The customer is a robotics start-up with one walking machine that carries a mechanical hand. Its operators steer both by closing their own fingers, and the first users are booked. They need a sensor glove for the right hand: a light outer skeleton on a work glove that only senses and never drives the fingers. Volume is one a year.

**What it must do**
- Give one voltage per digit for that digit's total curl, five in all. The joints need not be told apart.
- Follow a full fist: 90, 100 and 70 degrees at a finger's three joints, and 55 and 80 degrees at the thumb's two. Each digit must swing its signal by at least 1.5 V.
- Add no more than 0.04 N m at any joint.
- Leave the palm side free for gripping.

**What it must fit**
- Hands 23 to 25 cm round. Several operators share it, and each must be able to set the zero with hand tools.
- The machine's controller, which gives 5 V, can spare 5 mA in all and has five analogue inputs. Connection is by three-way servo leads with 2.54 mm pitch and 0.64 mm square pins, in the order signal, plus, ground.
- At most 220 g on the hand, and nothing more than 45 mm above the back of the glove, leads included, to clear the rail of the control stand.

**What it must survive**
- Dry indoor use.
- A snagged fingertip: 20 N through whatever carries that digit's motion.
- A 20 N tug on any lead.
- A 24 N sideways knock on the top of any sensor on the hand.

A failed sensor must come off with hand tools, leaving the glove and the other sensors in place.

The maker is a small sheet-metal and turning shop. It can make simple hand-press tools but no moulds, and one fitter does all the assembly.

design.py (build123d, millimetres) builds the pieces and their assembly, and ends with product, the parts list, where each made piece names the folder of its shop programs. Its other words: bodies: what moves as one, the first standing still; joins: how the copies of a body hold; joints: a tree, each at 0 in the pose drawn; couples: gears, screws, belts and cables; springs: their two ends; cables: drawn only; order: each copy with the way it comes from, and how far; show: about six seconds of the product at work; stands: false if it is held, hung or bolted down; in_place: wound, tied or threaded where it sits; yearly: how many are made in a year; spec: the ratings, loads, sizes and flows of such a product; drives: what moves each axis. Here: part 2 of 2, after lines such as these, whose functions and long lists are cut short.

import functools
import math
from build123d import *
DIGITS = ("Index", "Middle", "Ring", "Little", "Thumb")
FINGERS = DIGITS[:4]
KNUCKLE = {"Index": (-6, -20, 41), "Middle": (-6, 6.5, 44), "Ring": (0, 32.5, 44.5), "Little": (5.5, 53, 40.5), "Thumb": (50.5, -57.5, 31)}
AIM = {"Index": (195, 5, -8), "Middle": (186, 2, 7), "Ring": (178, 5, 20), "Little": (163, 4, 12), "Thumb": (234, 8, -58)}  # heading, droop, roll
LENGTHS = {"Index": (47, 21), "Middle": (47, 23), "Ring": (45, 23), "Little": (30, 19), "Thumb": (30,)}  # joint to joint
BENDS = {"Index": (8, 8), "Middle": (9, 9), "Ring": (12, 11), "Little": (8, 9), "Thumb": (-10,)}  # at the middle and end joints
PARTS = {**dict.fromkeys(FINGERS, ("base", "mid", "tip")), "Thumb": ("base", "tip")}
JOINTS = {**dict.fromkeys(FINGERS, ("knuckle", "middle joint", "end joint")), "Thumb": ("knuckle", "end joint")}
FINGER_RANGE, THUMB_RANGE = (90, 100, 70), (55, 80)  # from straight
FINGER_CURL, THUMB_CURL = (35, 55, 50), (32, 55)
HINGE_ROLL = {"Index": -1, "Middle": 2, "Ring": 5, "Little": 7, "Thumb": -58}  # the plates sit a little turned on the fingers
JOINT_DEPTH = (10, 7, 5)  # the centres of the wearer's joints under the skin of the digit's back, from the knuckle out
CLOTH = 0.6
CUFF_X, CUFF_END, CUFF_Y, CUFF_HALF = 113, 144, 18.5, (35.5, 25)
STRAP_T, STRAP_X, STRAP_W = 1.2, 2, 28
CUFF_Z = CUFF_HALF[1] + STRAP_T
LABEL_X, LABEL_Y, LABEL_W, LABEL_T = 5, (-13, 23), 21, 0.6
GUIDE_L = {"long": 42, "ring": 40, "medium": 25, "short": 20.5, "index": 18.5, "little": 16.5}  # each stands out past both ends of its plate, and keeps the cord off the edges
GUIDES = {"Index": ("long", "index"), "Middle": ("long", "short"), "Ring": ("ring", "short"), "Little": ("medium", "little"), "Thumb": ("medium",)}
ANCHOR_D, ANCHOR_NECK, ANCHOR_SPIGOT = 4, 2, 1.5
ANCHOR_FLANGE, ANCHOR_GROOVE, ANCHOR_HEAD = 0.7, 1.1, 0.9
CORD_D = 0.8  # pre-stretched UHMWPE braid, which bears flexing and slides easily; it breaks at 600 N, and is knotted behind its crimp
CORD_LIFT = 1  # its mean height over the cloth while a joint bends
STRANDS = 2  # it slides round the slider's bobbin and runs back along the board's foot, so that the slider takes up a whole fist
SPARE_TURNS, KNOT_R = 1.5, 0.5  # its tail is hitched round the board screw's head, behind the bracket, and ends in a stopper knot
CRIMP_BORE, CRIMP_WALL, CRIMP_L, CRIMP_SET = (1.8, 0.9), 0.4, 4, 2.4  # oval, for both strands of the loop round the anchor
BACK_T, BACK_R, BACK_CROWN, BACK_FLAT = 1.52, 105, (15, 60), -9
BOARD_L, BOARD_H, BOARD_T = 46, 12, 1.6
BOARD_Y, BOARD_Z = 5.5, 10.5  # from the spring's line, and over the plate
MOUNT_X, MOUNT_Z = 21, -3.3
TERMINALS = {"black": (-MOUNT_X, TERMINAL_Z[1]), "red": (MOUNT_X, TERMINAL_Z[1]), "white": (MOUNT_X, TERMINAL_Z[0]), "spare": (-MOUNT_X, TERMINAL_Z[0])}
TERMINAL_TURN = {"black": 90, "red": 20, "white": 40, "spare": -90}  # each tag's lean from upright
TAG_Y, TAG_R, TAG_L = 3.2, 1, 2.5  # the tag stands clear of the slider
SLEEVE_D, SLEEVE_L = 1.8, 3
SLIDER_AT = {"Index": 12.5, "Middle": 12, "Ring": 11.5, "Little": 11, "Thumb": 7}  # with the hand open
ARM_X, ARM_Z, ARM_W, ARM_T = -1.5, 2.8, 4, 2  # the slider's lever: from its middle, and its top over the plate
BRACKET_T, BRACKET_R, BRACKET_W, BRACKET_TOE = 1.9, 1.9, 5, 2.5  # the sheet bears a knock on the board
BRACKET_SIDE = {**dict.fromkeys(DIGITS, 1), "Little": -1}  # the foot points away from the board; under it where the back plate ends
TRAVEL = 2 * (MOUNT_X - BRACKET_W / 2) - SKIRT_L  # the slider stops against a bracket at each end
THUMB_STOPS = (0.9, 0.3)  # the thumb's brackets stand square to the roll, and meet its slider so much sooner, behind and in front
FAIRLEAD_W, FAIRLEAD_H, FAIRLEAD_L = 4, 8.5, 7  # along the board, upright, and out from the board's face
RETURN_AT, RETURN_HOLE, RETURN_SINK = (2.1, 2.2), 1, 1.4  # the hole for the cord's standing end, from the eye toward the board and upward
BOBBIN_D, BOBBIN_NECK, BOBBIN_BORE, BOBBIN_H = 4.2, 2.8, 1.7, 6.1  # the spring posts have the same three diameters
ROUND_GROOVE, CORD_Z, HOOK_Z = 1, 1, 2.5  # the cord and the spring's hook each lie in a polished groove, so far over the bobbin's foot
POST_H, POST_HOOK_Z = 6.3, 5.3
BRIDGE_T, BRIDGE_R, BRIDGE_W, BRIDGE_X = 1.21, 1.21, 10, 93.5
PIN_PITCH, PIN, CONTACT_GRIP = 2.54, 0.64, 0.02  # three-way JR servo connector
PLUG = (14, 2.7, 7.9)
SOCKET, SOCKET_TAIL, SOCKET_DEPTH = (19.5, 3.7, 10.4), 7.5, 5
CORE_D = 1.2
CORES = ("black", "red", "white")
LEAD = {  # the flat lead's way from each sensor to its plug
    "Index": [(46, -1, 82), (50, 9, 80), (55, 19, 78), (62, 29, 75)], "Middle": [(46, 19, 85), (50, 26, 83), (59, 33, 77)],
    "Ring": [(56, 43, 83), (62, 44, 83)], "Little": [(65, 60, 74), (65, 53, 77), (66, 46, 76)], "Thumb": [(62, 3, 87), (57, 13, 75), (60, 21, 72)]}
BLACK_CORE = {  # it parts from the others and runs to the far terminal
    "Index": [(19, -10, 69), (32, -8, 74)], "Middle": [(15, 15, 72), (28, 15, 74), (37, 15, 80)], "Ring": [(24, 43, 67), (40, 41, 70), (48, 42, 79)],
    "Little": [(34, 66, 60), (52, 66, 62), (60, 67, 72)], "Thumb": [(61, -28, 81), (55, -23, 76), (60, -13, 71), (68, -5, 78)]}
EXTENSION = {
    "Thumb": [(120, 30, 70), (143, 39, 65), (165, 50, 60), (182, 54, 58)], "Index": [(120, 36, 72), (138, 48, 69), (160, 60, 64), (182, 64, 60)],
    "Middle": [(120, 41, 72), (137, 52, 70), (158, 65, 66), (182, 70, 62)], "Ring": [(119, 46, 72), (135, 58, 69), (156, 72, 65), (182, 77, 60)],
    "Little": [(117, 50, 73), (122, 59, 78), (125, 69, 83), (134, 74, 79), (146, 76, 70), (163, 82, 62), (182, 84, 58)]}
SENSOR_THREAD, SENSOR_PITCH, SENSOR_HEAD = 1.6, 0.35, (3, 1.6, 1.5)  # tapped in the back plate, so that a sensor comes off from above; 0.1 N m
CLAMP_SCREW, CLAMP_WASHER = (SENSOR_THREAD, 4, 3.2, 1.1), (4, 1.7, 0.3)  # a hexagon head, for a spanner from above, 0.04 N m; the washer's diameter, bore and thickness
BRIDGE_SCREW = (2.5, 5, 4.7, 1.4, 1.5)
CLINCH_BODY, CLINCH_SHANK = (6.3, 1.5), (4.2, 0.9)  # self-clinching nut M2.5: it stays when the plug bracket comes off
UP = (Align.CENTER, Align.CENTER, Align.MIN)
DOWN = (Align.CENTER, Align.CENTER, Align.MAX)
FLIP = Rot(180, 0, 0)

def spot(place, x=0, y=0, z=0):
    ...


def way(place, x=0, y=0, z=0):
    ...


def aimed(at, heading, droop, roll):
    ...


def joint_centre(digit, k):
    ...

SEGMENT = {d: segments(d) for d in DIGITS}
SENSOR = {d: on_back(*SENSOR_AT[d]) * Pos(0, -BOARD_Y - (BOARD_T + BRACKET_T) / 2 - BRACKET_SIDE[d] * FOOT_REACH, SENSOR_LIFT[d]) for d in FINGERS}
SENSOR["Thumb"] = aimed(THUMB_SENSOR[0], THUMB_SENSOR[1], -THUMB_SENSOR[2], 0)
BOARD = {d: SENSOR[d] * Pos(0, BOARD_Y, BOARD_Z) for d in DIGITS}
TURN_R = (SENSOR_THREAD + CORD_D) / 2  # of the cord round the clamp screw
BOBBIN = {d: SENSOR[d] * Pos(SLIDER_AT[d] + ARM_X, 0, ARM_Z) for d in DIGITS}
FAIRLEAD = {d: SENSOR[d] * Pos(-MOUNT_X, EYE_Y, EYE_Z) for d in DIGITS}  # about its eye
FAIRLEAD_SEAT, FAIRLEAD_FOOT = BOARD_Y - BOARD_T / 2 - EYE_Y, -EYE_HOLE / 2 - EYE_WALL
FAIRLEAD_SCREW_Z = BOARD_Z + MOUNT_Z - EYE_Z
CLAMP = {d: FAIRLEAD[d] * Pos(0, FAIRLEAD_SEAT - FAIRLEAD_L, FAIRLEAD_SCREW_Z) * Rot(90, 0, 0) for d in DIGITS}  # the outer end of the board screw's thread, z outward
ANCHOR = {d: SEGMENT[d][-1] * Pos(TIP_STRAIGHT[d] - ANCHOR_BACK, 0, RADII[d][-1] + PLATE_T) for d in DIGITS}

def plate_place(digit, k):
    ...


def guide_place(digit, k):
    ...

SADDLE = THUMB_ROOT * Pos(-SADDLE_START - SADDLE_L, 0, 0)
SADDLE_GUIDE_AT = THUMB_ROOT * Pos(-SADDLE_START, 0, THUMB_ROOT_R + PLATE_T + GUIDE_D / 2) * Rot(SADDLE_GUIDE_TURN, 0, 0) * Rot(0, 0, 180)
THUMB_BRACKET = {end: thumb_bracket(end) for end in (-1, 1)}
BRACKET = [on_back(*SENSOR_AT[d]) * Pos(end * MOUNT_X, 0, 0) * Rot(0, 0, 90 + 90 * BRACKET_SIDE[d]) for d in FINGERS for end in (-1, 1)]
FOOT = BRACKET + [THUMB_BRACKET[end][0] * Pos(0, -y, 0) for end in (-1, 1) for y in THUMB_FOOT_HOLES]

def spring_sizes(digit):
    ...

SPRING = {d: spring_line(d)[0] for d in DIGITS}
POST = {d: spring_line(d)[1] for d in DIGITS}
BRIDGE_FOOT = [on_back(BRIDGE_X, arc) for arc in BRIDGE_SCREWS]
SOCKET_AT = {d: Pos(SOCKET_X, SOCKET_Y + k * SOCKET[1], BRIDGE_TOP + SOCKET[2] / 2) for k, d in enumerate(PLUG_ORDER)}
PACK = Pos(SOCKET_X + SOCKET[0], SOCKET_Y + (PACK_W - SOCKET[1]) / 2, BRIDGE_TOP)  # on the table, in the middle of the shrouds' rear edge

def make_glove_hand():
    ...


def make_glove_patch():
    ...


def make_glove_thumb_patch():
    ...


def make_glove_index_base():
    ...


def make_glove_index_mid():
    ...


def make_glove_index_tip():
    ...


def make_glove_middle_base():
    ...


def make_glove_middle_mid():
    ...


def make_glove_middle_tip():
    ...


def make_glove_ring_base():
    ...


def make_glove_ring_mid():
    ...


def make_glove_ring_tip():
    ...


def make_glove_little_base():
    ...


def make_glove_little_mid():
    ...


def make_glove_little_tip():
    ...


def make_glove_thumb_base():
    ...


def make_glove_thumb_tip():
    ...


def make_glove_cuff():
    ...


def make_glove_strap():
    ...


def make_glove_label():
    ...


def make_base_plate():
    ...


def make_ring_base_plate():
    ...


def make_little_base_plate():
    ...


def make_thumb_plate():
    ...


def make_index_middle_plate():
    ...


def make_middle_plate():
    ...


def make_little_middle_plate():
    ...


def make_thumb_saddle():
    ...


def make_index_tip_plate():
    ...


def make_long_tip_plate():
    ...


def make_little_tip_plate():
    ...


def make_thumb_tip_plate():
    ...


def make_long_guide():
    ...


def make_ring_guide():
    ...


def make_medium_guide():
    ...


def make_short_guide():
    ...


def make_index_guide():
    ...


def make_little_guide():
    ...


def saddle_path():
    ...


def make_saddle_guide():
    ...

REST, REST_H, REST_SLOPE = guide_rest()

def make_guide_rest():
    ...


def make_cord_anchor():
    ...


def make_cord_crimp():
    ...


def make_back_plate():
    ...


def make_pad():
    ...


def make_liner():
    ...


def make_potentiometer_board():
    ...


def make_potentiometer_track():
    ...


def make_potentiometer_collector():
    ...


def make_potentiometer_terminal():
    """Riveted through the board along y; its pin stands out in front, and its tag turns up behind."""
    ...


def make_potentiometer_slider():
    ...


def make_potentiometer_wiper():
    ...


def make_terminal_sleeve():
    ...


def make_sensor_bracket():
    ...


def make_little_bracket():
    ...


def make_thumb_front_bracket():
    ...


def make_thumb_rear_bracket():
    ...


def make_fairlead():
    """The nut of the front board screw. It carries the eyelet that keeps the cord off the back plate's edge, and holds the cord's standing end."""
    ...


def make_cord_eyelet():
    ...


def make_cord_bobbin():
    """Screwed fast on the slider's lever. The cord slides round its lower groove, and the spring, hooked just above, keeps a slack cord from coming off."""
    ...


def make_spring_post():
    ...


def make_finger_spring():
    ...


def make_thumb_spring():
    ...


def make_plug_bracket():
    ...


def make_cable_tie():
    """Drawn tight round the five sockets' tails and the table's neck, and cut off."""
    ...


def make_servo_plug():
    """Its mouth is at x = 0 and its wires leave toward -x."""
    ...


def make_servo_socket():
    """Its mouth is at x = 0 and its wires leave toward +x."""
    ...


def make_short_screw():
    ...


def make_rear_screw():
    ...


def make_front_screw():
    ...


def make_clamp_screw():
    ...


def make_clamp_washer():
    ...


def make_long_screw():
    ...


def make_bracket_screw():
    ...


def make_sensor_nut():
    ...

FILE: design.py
def make_bracket_nut():
    with BuildPart() as part:
        Cylinder(CLINCH_BODY[0] / 2, CLINCH_BODY[1], align=UP)
        Cylinder(CLINCH_SHANK[0] / 2, CLINCH_SHANK[1], align=DOWN)
        Cylinder(BRIDGE_SCREW[0] / 2, 4, mode=Mode.SUBTRACT)
    return part.part


# Cords and leads

def terminal_place(digit, core):
    x, z = TERMINALS[core]
    return BOARD[digit] * Pos(x, 0, z) * Rot(0, 0 if digit == "Thumb" and core == "black" else TERMINAL_TURN[core], 0)


def sleeve_place(digit, core):
    return terminal_place(digit, core) * Pos(0, TAG_Y, TAG_R)


def body_name(digit, k):
    return f"{digit} {PARTS[digit][k]}".lower()


FIST = {d: [full - bent for full, bent in zip(THUMB_RANGE if d == "Thumb" else FINGER_RANGE, (0, *BENDS[d]))] for d in DIGITS}  # each joint, from the open hand


def slider_travel(digit, angles):
    """Each joint draws its angle times the cord's distance from its centre, and the strands at the slider share the sum."""
    return sum(math.radians(angle) * (depth + CLOTH + CORD_LIFT) for angle, depth in zip(angles, JOINT_DEPTH)) / STRANDS


def loop_place(digit):
    """In the anchor's groove, with x along the cord."""
    last = len(LENGTHS[digit]) - 1
    at, mouth = spot(ANCHOR[digit], z=ANCHOR_FLANGE + ANCHOR_GROOVE / 2), spot(guide_place(digit, last), GUIDE_L[GUIDES[digit][last]])
    return Plane(at, mouth - at, (mouth - at).cross(way(ANCHOR[digit], y=-1))).location


LOOP = {d: loop_place(d) for d in DIGITS}


def straight(body, place, xs, heading):
    """Points of a cord that runs along a place's x, one way or the other."""
    return [(body, spot(place, x), way(place, heading)) for x in xs]


def wound(body, place, radius, angles, pitch=0):
    """Points of a cord that is wound anticlockwise about a place's z, and rises by pitch in a turn."""
    return [(body, spot(place * Rot(0, 0, angle), radius, 0, pitch * (angle - angles[0]) / 360), way(place * Rot(0, 0, angle), y=1)) for angle in angles]


def standing_end(digit):
    """Through the fairlead's small hole, across its front, round the clamp screw under the washer, and on to the hitch behind the bracket."""
    half, outer, behind = FAIRLEAD_W / 2, FAIRLEAD_SEAT - FAIRLEAD_L, FAIRLEAD_SEAT + BOARD_T + BRACKET_T
    across = lambda edge, y, z, heading: straight("hand", FAIRLEAD[digit] * Pos(-edge - CORD_D / 2, 0, z) * Rot(0, 0, 90), (y,), heading)
    leg = lambda side: straight("hand", CLAMP[digit] * Pos(0, side * TURN_R, CORD_D / 2), (-half,), -side)
    points = straight("hand", FAIRLEAD[digit] * Pos(0, *RETURN_AT), (half, -half), -1)
    points += across(half, RETURN_AT[0] - RETURN_HOLE, RETURN_AT[1], -1) + across(half, outer, FAIRLEAD_SCREW_Z - TURN_R, -1)
    points += leg(-1) + wound("hand", CLAMP[digit] * Pos(0, 0, CORD_D / 2), TURN_R, (-90, 0, 90)) + leg(1)
    points += across(half, outer, FAIRLEAD_SCREW_Z + TURN_R, 1) + across(BRACKET_W / 2, FAIRLEAD_SEAT, FAIRLEAD_SCREW_Z + TURN_R, 1)
    head, hitch_r = FAIRLEAD[digit] * Pos(0, behind + CORD_D / 2, FAIRLEAD_SCREW_Z) * Rot(-90, 0, 0), (SENSOR_HEAD[0] + CORD_D) / 2
    stored = range(-90, int(360 * SPARE_TURNS) - 89, 90)
    points += across(BRACKET_W / 2, behind, FAIRLEAD_SCREW_Z + hitch_r, 1) + wound("hand", head, hitch_r, stored, CORD_D / SPARE_TURNS)
    knot = head * Rot(0, 0, stored[-1] + 60) * Pos(hitch_r + 2 * KNOT_R, 0, CORD_D)
    return points + wound("hand", knot, KNOT_R, range(0, 361, 90), CORD_D)


def cord_points(digit):
    """From the crimped loop on the fingertip, through the guides and the eyelet, round the slider's bobbin and back to the fairlead: body, point, direction."""
    tip, crimp = body_name(digit, -1), (CRIMP_SET, CRIMP_SET + CRIMP_L)
    points = straight(tip, LOOP[digit] * Pos(0, CORD_D / 2, 0), crimp[::-1], -1) + wound(tip, LOOP[digit], (ANCHOR_NECK + CORD_D) / 2, (90, 180, 270))
    points += straight(tip, LOOP[digit] * Pos(0, -CORD_D / 2, 0), crimp, 1)
    for k in reversed(range(len(LENGTHS[digit]))):
        points += straight(body_name(digit, k), guide_place(digit, k), (GUIDE_L[GUIDES[digit][k]], 0), -1)
    if digit == "Thumb":
        path = saddle_path()
        points += [("hand", spot(SADDLE_GUIDE_AT, *(path @ t)), way(SADDLE_GUIDE_AT, *(path % t))) for t in (0, 0.25, 0.55, 0.8, 1)]
    points += straight("hand", FAIRLEAD[digit], (-FAIRLEAD_W / 2, FAIRLEAD_W / 2), 1)
    points += wound(f"{digit.lower()} slider", BOBBIN[digit] * Pos(0, 0, CORD_Z), (BOBBIN_NECK + CORD_D) / 2, range(-90, 91, 45))
    return points + standing_end(digit)


def through(start, start_way, points, end, end_way):
    """A wire's points on the hand, each directed from the one before to the one after."""
    line = [start, *map(Vector, points), end]
    ways = [start_way, *((b - a).normalized() for a, b in zip(line, line[2:])), end_way]
    return [("hand", p, w) for p, w in zip(line, ways)]


def in_ribbon(points, core):
    return [Vector(p) + (0, 0, (1 - CORES.index(core)) * CORE_D) for p in points]


def contact(place, x, core):
    return spot(place, x, 0, (1 - CORES.index(core)) * PIN_PITCH)


def lead_points(digit, core):
    sleeve = sleeve_place(digit, core)
    start = [("hand", spot(sleeve, z=TAG_L - TAG_R), way(sleeve, z=1))]
    points = [*(BLACK_CORE[digit] if core == "black" else []), *in_ribbon(LEAD[digit], core)]
    return start + through(spot(sleeve, z=SLEEVE_L), way(sleeve, z=1), points, contact(SOCKET_AT[digit], SOCKET_DEPTH - PLUG[0], core), Vector(1, 0, 0))


END_PLUG = {d: Pos(EXTENSION[d][-1]) * Pos(PLUG[0], 0, 0) for d in DIGITS}


def extension_points(digit, core):
    ahead = Vector(1, 0, 0)
    return through(contact(SOCKET_AT[digit], SOCKET[0] + SOCKET_TAIL, core), ahead, in_ribbon(EXTENSION[digit][:-1], core), contact(END_PLUG[digit], -PLUG[0], core), ahead)


BOARD_SCREW = [BOARD[d] * Pos(end * MOUNT_X, 0, MOUNT_Z) * Rot(-90, 0, 0) for d in DIGITS for end in (-1, 1)]  # z points out of the bracket
CUFF = Pos(CUFF_X, CUFF_Y, CUFF_Z)
UNDERSIDE = Pos(0, 0, -BACK_T) * FLIP

if __name__ == "__main__":
    assembly = Compound(children=[
        Pos() * make_glove_hand(),  # Glove hand-1
        Pos() * make_glove_patch(),  # Glove patch-1
        CUFF * make_glove_cuff(),  # Glove cuff-1
        CUFF * Pos(STRAP_X, 0, 0) * make_glove_strap(),  # Glove strap-1
        CUFF * Pos(LABEL_X, 0, 0) * make_glove_label(),  # Glove label-1
        SEGMENT["Index"][0] * make_glove_index_base(),  # Glove index base-1
        SEGMENT["Index"][1] * make_glove_index_mid(),  # Glove index mid-1
        SEGMENT["Index"][2] * make_glove_index_tip(),  # Glove index tip-1
        SEGMENT["Middle"][0] * make_glove_middle_base(),  # Glove middle base-1
        SEGMENT["Middle"][1] * make_glove_middle_mid(),  # Glove middle mid-1
        SEGMENT["Middle"][2] * make_glove_middle_tip(),  # Glove middle tip-1
        SEGMENT["Ring"][0] * make_glove_ring_base(),  # Glove ring base-1
        SEGMENT["Ring"][1] * make_glove_ring_mid(),  # Glove ring mid-1
        SEGMENT["Ring"][2] * make_glove_ring_tip(),  # Glove ring tip-1
        SEGMENT["Little"][0] * make_glove_little_base(),  # Glove little base-1
        SEGMENT["Little"][1] * make_glove_little_mid(),  # Glove little mid-1
        SEGMENT["Little"][2] * make_glove_little_tip(),  # Glove little tip-1
        SEGMENT["Thumb"][0] * make_glove_thumb_base(),  # Glove thumb base-1
        SEGMENT["Thumb"][0] * make_glove_thumb_patch(),  # Glove thumb patch-1
        SEGMENT["Thumb"][1] * make_glove_thumb_tip(),  # Glove thumb tip-1
        *[plate_place(d, 0) * make_base_plate() for d in ("Index", "Middle")],  # Base plate
        plate_place("Ring", 0) * make_ring_base_plate(),  # Ring base plate-1
        plate_place("Little", 0) * make_little_base_plate(),  # Little base plate-1
        plate_place("Thumb", 0) * make_thumb_plate(),  # Thumb plate-1
        plate_place("Index", 1) * make_index_middle_plate(),  # Index middle plate-1
        *[plate_place(d, 1) * make_middle_plate() for d in ("Middle", "Ring")],  # Middle plate
        plate_place("Little", 1) * make_little_middle_plate(),  # Little middle plate-1
        SADDLE * make_thumb_saddle(),  # Thumb saddle-1
        SEGMENT["Index"][2] * make_index_tip_plate(),  # Index tip plate-1
        *[SEGMENT[d][2] * make_long_tip_plate() for d in ("Middle", "Ring")],  # Long tip plate
        SEGMENT["Little"][2] * make_little_tip_plate(),  # Little tip plate-1
        SEGMENT["Thumb"][1] * make_thumb_tip_plate(),  # Thumb tip plate-1
        *[guide_place(d, 0) * make_long_guide() for d in ("Index", "Middle")],  # Long guide
        guide_place("Ring", 0) * make_ring_guide(),  # Ring guide-1
        *[guide_place(d, 0) * make_medium_guide() for d in ("Little", "Thumb")],  # Medium guide
        guide_place("Index", 1) * make_index_guide(),  # Index guide-1
        *[guide_place(d, 1) * make_short_guide() for d in ("Middle", "Ring")],  # Short guide
        guide_place("Little", 1) * make_little_guide(),  # Little guide-1
        SADDLE_GUIDE_AT * make_saddle_guide(),  # Saddle guide-1
        REST * make_guide_rest(),  # Guide rest-1
        *[ANCHOR[d] * make_cord_anchor() for d in DIGITS],  # Cord anchor
        *[LOOP[d] * Pos(CRIMP_SET, 0, 0) * make_cord_crimp() for d in DIGITS],  # Cord crimp
        Pos() * make_back_plate(),  # Back plate-1
        Pos() * make_pad(),  # Pad-1
        Pos() * make_liner(),  # Liner-1
        *[BOARD[d] * make_potentiometer_board() for d in DIGITS],  # Potentiometer board
        *[BOARD[d] * make_potentiometer_track() for d in DIGITS],  # Potentiometer track
        *[BOARD[d] * make_potentiometer_collector() for d in DIGITS],  # Potentiometer collector
        *[terminal_place(d, c) * make_potentiometer_terminal() for d in DIGITS for c in TERMINALS],  # Potentiometer terminal
        *[BOARD[d] * Pos(SLIDER_AT[d], 0, 0) * make_potentiometer_slider() for d in DIGITS],  # Potentiometer slider
        *[BOARD[d] * Pos(SLIDER_AT[d], 0, 0) * make_potentiometer_wiper() for d in DIGITS],  # Potentiometer wiper
        *[sleeve_place(d, c) * make_terminal_sleeve() for d in DIGITS for c in CORES],  # Terminal sleeve
        *[place * make_sensor_bracket() for place in BRACKET[:-2]],  # Sensor bracket
        *[place * make_little_bracket() for place in BRACKET[-2:]],  # Little bracket
        THUMB_BRACKET[-1][0] * make_thumb_front_bracket(),  # Thumb front bracket-1
        THUMB_BRACKET[1][0] * make_thumb_rear_bracket(),  # Thumb rear bracket-1
        *[place * Pos(0, 0, BOARD_T / 2 + BRACKET_T) * make_front_screw() for place in BOARD_SCREW[::2]],  # Board screw
        *[place * Pos(0, 0, BOARD_T / 2 + BRACKET_T) * make_rear_screw() for place in BOARD_SCREW[1::2]],  # Rear board screw
        *[place * Pos(0, 0, -BOARD_T / 2) * FLIP * make_sensor_nut() for place in BOARD_SCREW[1::2]],  # Board nut
        *[place * Pos(0, 0, BRACKET_T) * make_short_screw() for place in FOOT],  # Foot screw
        *[FAIRLEAD[d] * make_fairlead() for d in DIGITS],  # Fairlead
        *[FAIRLEAD[d] * make_cord_eyelet() for d in DIGITS],  # Cord eyelet
        *[BOBBIN[d] * make_cord_bobbin() for d in DIGITS],  # Cord bobbin
        *[BOBBIN[d] * Pos(0, 0, BOBBIN_H) * make_long_screw() for d in DIGITS],  # Bobbin screw
        *[CLAMP[d] * Pos(0, 0, CORD_D) * make_clamp_washer() for d in DIGITS],  # Clamp washer
        *[CLAMP[d] * Pos(0, 0, CORD_D + CLAMP_WASHER[2]) * make_clamp_screw() for d in DIGITS],  # Clamp screw
        *[SPRING[d] * make_finger_spring() for d in FINGERS],  # Finger spring
        SPRING["Thumb"] * make_thumb_spring(),  # Thumb spring-1
        *[POST[d] * make_spring_post() for d in DIGITS],  # Spring post
        *[POST[d] * Pos(0, 0, POST_H) * make_long_screw() for d in DIGITS],  # Post screw
        Pos() * make_plug_bracket(),  # Plug bracket-1
        *[place * Pos(0, 0, BRIDGE_T) * make_bracket_screw() for place in BRIDGE_FOOT],  # Bracket screw
        *[place * UNDERSIDE * make_bracket_nut() for place in BRIDGE_FOOT],  # Bracket nut
        *[SOCKET_AT[d] * make_servo_socket() for d in DIGITS],  # Servo socket
        *[SOCKET_AT[d] * Pos(SOCKET_DEPTH, 0, 0) * make_servo_plug() for d in DIGITS],  # Servo plug
        PACK * make_cable_tie(),  # Cable tie-1
        *[END_PLUG[d] * make_servo_plug() for d in DIGITS],  # Extension plug
    ])


# The product

def made(name, finish, material="aluminium 5052-H32"):
    return {name: {"folder": name.lower().replace(" ", "_"), "material": material, "finish": finish}}


def copies(name, numbers):
    return [f"{name}-{n}" for n in numbers]


def thread(male, start, end):
    return {"male": male, "d": SENSOR_THREAD, "pitch": SENSOR_PITCH, "from": start, "to": end}


def put(names, direction, travel):
    return {"put": names, "from": direction, "travel": travel}


GLOVE = {"bought": "mechanic's work glove, right hand, size L", "material": "fabric", "finish": "black fabric"}
POT = {"bought": "open-frame slide potentiometer, 30 mm travel, 10k linear, 0.1 W, slides at 0.5 N at most, bears 50 N at its stops"}
EXTENSION_LEAD = {"bought": "servo extension lead, 3 x 26 AWG, with socket and plug, 2.54 mm pitch, 3 A", "material": "PA6"}
STALLS = {d: [f"Glove {body_name(d, k)}-1" for k in range(len(PARTS[d]))] for d in DIGITS}
GLOVE_COPIES = ["Glove hand-1", "Glove patch-1", "Glove cuff-1", "Glove strap-1", "Glove label-1", "Glove thumb patch-1", *(c for d in DIGITS for c in STALLS[d])]
PLATES = {"Index": ("Base plate-1", "Index middle plate-1", "Index tip plate-1"), "Middle": ("Base plate-2", "Middle plate-1", "Long tip plate-1"),
          "Ring": ("Ring base plate-1", "Middle plate-2", "Long tip plate-2"), "Little": ("Little base plate-1", "Little middle plate-1", "Little tip plate-1"),
          "Thumb": ("Thumb plate-1", "Thumb tip plate-1")}
TUBES = {"Index": ("Long guide-1", "Index guide-1"), "Middle": ("Long guide-2", "Short guide-1"), "Ring": ("Ring guide-1", "Short guide-2"),
         "Little": ("Medium guide-1", "Little guide-1"), "Thumb": ("Medium guide-2",)}

GLOVE_GRAMS = {"hand": 18, "patch": 0.2, "cuff": 4, "strap": 6, "label": 0.4, "base": 1.8, "mid": 0.9, "tip": 0.9}  # 46 g in all
pieces = {c[:-2]: GLOVE | {"grams": GLOVE_GRAMS[c[:-2].split()[-1]]} for c in GLOVE_COPIES}
pieces["Glove patch"]["finish"] = pieces["Glove thumb patch"]["finish"] = "dark grey fabric"
for name in [c[:-2] for d in DIGITS for c in PLATES[d]] + ["Thumb saddle"]:
    pieces |= made(name, "polished aluminium")
for name in ("Long guide", "Ring guide", "Medium guide", "Short guide", "Index guide", "Little guide", "Saddle guide", "Cord bobbin"):
    pieces |= made(name, "polished stainless steel", "stainless steel 304")
for name in ("Guide rest", "Cord anchor", "Spring post"):
    pieces |= made(name, "polished aluminium", "aluminium 6061-T6")
for name in ("Back plate", "Plug bracket", "Sensor bracket", "Little bracket", "Thumb front bracket", "Thumb rear bracket"):
    pieces |= made(name, "aluminium")
pieces |= made("Pad", "black foam", "foam") | made("Liner", "black leather", "leather") | made("Fairlead", "aluminium", "aluminium 6061-T6")
pieces["Cord anchor"]["set"] = True
pieces |= made("Finger spring", "steel", "spring steel") | made("Thumb spring", "steel", "spring steel")
pieces |= {
    "Potentiometer board": POT | {"material": "phenolic laminate", "finish": "#b5622a plastic", "grams": 1.2},
    "Potentiometer track": POT | {"material": "carbon", "finish": "#5a5250 plastic", "grams": 0.02},
    "Potentiometer collector": POT | {"material": "carbon", "finish": "#5a5250 plastic", "grams": 0.02},
    "Potentiometer terminal": POT | {"material": "brass C260", "finish": "tin", "grams": 0.14},
    "Potentiometer slider": POT | {"material": "acetal (POM)", "finish": "black plastic", "grams": 0.55,
                                   "threads": [thread(False, *([ARM_X, -BOARD_Y, ARM_Z - BOARD_Z - depth] for depth in (0, ARM_T)))]},
    "Potentiometer wiper": POT | {"material": "phosphor bronze", "finish": "bronze", "grams": 0.03},
    "Terminal sleeve": {"bought": "heat-shrink sleeve 2.4 mm, 2:1", "material": "rubber", "finish": "black rubber"},
    "Cord crimp": {"bought": "oval crimp sleeve for two strands of 0.8 mm line, bore 0.9 x 1.8, 4 long", "material": "brass C260", "finish": "nickel"},
    "Servo plug": {"bought": "servo lead, 3 x 26 AWG, with plug, 2.54 mm pitch, 3 A", "material": "PA6", "finish": "black plastic", "grams": 1.2},
    "Servo socket": EXTENSION_LEAD | {"finish": "#3a3d45 plastic", "grams": 2},
    "Extension plug": EXTENSION_LEAD | {"finish": "black plastic", "grams": 1.2},
    "Cable tie": {"bought": "cable tie 2.5 x 100, nylon, 80 N", "material": "PA6", "finish": "black plastic", "grams": 0.3, "flexible": True},
    "Cord eyelet": {"bought": "ceramic eyelet, alumina thread guide 1.2 x 2.5 x 4, both mouths radiused and polished", "material": "ceramic", "finish": "white ceramic", "grams": 0.08},
    "Board screw": {"bought": "ISO4762 M1.6x6"}, "Rear board screw": {"bought": "ISO4762 M1.6x5"}, "Board nut": {"bought": "ISO4032 M1.6"},
    "Foot screw": {"bought": "ISO4762 M1.6x4"}, "Post screw": {"bought": "ISO4762 M1.6x8"}, "Bobbin screw": {"bought": "ISO4762 M1.6x8"},
    "Clamp screw": {"bought": "ISO4017 M1.6x4 with nylon locking patch", "finish": "stainless steel", "threads": [thread(True, [0, 0, 0], [0, 0, -CLAMP_SCREW[1]])]},
    "Clamp washer": {"bought": "plain washer ISO 7089 for M1.6, 1.7 x 4 x 0.3", "material": "stainless steel 304", "finish": "stainless steel"},
    "Bracket screw": {"bought": "ISO7380 M2.5x5", "finish": "stainless steel"}, "Bracket nut": {"bought": "CLINCH M2.5"},
}

bodies, joints, couples, springs, cables = {"hand": ["Glove hand-1"]}, [], [], [], []
joins = [["Pad-1", "Back plate-1", "glue"], ["Liner-1", "Pad-1", "glue"], ["Liner-1", "Glove hand-1", "glue"], ["Thumb saddle-1", "Glove hand-1", "glue"],
         ["Saddle guide-1", "Thumb saddle-1", "glue"], ["Guide rest-1", "Thumb saddle-1", "glue"], ["Saddle guide-1", "Guide rest-1", "glue"],
         ["Bracket nut-1", "Back plate-1", "press"], ["Bracket nut-2", "Back plate-1", "press"]]  # the nuts are clinched
joins += [["Cable tie-1", "Plug bracket-1", "tie"]]
sensor_groups, plate_groups, on_plate, hooking, wiring, on_glove = [], [], {}, [], [], []

for n, d in enumerate(DIGITS, 1):
    name, pair, three = d.lower(), (2 * n - 1, 2 * n), range(3 * n - 2, 3 * n + 1)
    terminals = copies("Potentiometer terminal", range(4 * n - 3, 4 * n + 1))
    thumb = d == "Thumb"

    # A flexible adhesive holds each plate on a band round its middle quarter only, a tip plate by its dome, and leaves the liner's front 20 free:
    # the cloth slides under the plates' ends, and stretches over each joint. The guides are set in epoxy
    for k, place in enumerate(SEGMENT[d]):
        fitting = TUBES[d][k] if k < len(TUBES[d]) else f"Cord anchor-{n}"
        bent = BENDS[d][k - 1] if k else 0
        bodies[body_name(d, k)] = [STALLS[d][k], PLATES[d][k], fitting]
        joins += [[PLATES[d][k], STALLS[d][k], "glue"], [fitting, PLATES[d][k], "glue" if k < len(TUBES[d]) else "stake"]]
        joints.append({"name": f"{name} {JOINTS[d][k]}", "type": "hinge", "on": body_name(d, k - 1) if k else "hand", "moves": body_name(d, k), "at": joint_centre(d, k),
                       "axis": way(aimed(KNUCKLE[d], *AIM[d][:2], HINGE_ROLL[d]), y=1), "range": [min(-bent, 0), FIST[d][k]], "flexes": STALLS[d][k], "holds_by": "hand"})
        plate_groups.append({"group": f"{body_name(d, k)} plate", "steps": [{"put": [PLATES[d][k]]}, put([fitting], way(place, z=1), 6)]})
        on_glove.append(put([f"@{body_name(d, k)} plate"], way(place, z=1), 30))
    bodies[body_name(d, -1)].append(f"Cord crimp-{n}")

    # The sensor: the cord pulls the slider toward the digit, the spring draws it back. A fist leaves the slider well short of its front stop
    brackets = {"Thumb": ["Thumb front bracket-1", "Thumb rear bracket-1"], "Little": copies("Little bracket", (1, 2))}.get(d, copies("Sensor bracket", pair))
    slider, spring = f"Potentiometer slider-{n}", "Thumb spring-1" if thumb else f"Finger spring-{n}"
    ends = [SLIDER_AT[d] + side * (TRAVEL / 2 - thumb * sooner) for side, sooner in zip((-1, 1), THUMB_STOPS)]
    bodies[f"{name} slider"] = [slider, f"Potentiometer wiper-{n}", f"Cord bobbin-{n}", f"Bobbin screw-{n}"]
    joints.append({"name": f"{name} slider", "type": "slide", "on": "hand", "moves": f"{name} slider", "at": spot(BOARD[d], SLIDER_AT[d]), "axis": way(BOARD[d], -1), "range": ends})  # between its two brackets
    couples.append({"follows": f"{name} slider", "drive": f"{name} {JOINTS[d][1]}", "ratio": slider_travel(d, FIST[d]) / FIST[d][1], "cable": True})
    springs.append({"copy": spring, "from": [f"{name} slider", spot(SPRING[d])], "to": ["hand", spot(SPRING[d], z=spring_sizes(d)[2])]})
    joins += [[f"Cord eyelet-{n}", f"Fairlead-{n}", "glue"]]
    joins += [[f"Terminal sleeve-{t}", terminal, "press"] for t, terminal in zip(three, terminals)]  # shrunk over the core's soldered joint
    joins += [[f"Servo socket-{n}", "Plug bracket-1", "glue"], ["Cable tie-1", f"Servo socket-{n}", "tie"]]  # each socket stands on double-sided tape, and comes off alone once the tie is cut
    joins += [[f"Servo plug-{n}", f"Servo socket-{n}", "press"]]  # the plug's sprung contacts grip the pins, and it pulls out by hand
    cables.append({"d": CORD_D, "finish": "#eee8d8 plastic", "through": cord_points(d)})
    cables += [{"d": CORE_D, "finish": f"{c} plastic", "through": points(d, c)} for c in CORES for points in (lead_points, extension_points)]

    side, up = way(BOARD_SCREW[2 * n - 1], z=1), way(SENSOR[d], z=1)
    fitting = [{"put": [f"Potentiometer {part}-{n}" for part in ("board", "track", "collector", "slider", "wiper")] + terminals}]
    clamping = [put([f"Clamp {part}-{n}"], -side, 6) for part in ("washer", "screw")]
    sensor_groups.append({"group": f"{name} fairlead", "steps": [{"put": [f"Fairlead-{n}"]}, put([f"Cord eyelet-{n}"], way(SENSOR[d], -1), 6), *clamping]})
    screwing = [put([f"@{name} fairlead"], way(SENSOR[d], -1), 8), put([f"Board screw-{n}"], side, 15), put([f"Rear board screw-{n}"], side, 15), put([f"Board nut-{n}"], -side, 5)]
    bolting = [put([f"Foot screw-{k}"], way(FOOT[k - 1], z=1), 25) for k in (range(pair[0], len(FOOT) + 1) if thumb else pair)]
    if BRACKET_SIDE[d] > 0:  # it comes off whole, by its foot screws
        fitting += [put(brackets, side, 15), *screwing]
        on_plate[d] = [put([f"@{name} sensor"], up, 25), *bolting]
    else:  # its feet lie under the board, which comes off by its own screws, from the open side
        on_plate[d] = [put(brackets, up, 25), *bolting, {"put": [f"@{name} sensor"], "path": [side * -2, up * 25]}, *screwing]
    sensor_groups.append({"group": f"{name} sensor", "steps": fitting})
    post = way(POST[d], z=1)
    hooking += [put([f"Cord bobbin-{n}"], up, 15), put([f"Bobbin screw-{n}"], up, 15), put([f"Spring post-{n}"], post, 25), put([f"Post screw-{n}"], post, 25)]
    hooking += [{"put": [spring], "path": [side * -5, up * 25]}]
    wiring += [put([f"Terminal sleeve-{t}"], way(sleeve_place(d, c), z=1), 3) for t, c in zip(three, CORES)]
    wiring += [put([f"Servo socket-{n}", f"Extension plug-{n}"], [0, 0, 1], 20), {"put": [f"Servo plug-{n}"], "path": [[-SOCKET_DEPTH - 1, 0, 0], [0, 0, 20]]}]
bodies["thumb base"].append("Glove thumb patch-1")

clinching, bridging = ([put([f"Bracket {kind}-{n}"], way(place, z=side), 20) for n, place in enumerate(BRIDGE_FOOT, 1)] for kind, side in (("nut", -1), ("screw", 1)))

CORD_PULL, LEAD_PULL, KNOCK = 20, 20, 24  # N: a cord's proof load, a tug on a lead, and a knock on a board's corner
loads = [{"on": f"Cord anchor-{n}", "newtons": CORD_PULL, "way": way(LOOP[d], x=1), "at": spot(LOOP[d], ANCHOR_NECK / 2)} for n, d in enumerate(DIGITS, 1)]
loads += [{"on": f"Cord bobbin-{n}", "newtons": STRANDS * CORD_PULL, "way": way(BOBBIN[d], -1), "at": spot(BOBBIN[d], z=CORD_Z)} for n, d in enumerate(DIGITS, 1)]
loads += [{"on": f"Fairlead-{n}", "newtons": CORD_PULL, "way": way(FAIRLEAD[d], x=1), "at": spot(FAIRLEAD[d], -FAIRLEAD_W / 2, *RETURN_AT)} for n, d in enumerate(DIGITS, 1)]
loads += [{"on": f"Servo socket-{n}", "newtons": LEAD_PULL, "way": [1, 0, 0], "at": spot(SOCKET_AT[d], SOCKET[0])} for n, d in enumerate(DIGITS, 1)]
loads += [{"on": f"Potentiometer board-{n}", "newtons": KNOCK, "way": way(BOARD[d], y=1), "at": spot(BOARD[d], -MOUNT_X, 0, BOARD_H / 2)} for n, d in enumerate(DIGITS, 1)]


def curl(digits, share):
    return {f"{d.lower()} {joint}": share * angle for d in digits for joint, angle in zip(JOINTS[d], THUMB_CURL if d == "Thumb" else FINGER_CURL)}


# Electrics. One rail: 5 V, 2.5 mA, from the controller of the commanded machine, which also holds the stop circuit.
# Each potentiometer takes 0.5 mA through its own servo lead and extension: red to one end of the track, black (ground) to the other,
# white from the wiper's collector to one analogue input. There is no motor, brake or battery on the glove.
product = {
    "name": "Five-finger sensor glove", "yearly": 1, "stands": False, "pieces": pieces, "bodies": bodies, "joins": joins, "joints": joints,
    "couples": couples, "springs": springs, "cables": cables, "drives": [],
    "order": [
        {"put": GLOVE_COPIES}, *sensor_groups, *plate_groups,
        {"group": "back", "steps": [
            {"put": ["Back plate-1"]}, *clinching, *(step for d in reversed(DIGITS) for step in on_plate[d]), *hooking, put(["Plug bracket-1"], [0, 0, 1], 30), *bridging,
            *wiring, {"put": ["Cable tie-1"], "in_place": "tied"}, put(["Pad-1"], [0, 0, -1], 20), put(["Liner-1"], [0, 0, -1], 20)]},
        put(["@back"], [0, 0, 1], 40), *on_glove,
        put(["Thumb saddle-1"], way(SADDLE, z=1), 25), put(["Guide rest-1"], way(REST, z=1), 25), put(["Saddle guide-1"], way(SADDLE, z=1), 25),
        # With the hand open, each cord is laid round its bobbin and its slackened clamp screw, drawn up until the slider stands a little off its rear stop, and clamped; a new wearer sets it again
        {"put": copies("Cord crimp", range(1, len(DIGITS) + 1)), "in_place": "threaded"}],
    "show": [{"move": curl([d], 1), "seconds": 0.6} for d in DIGITS] + [{"move": curl(DIGITS, share), "seconds": 1} for share in (0, 1, 0)],
    "spec": {"grams": 170, "volts": 5, "loads": loads},  # estimated mass
}
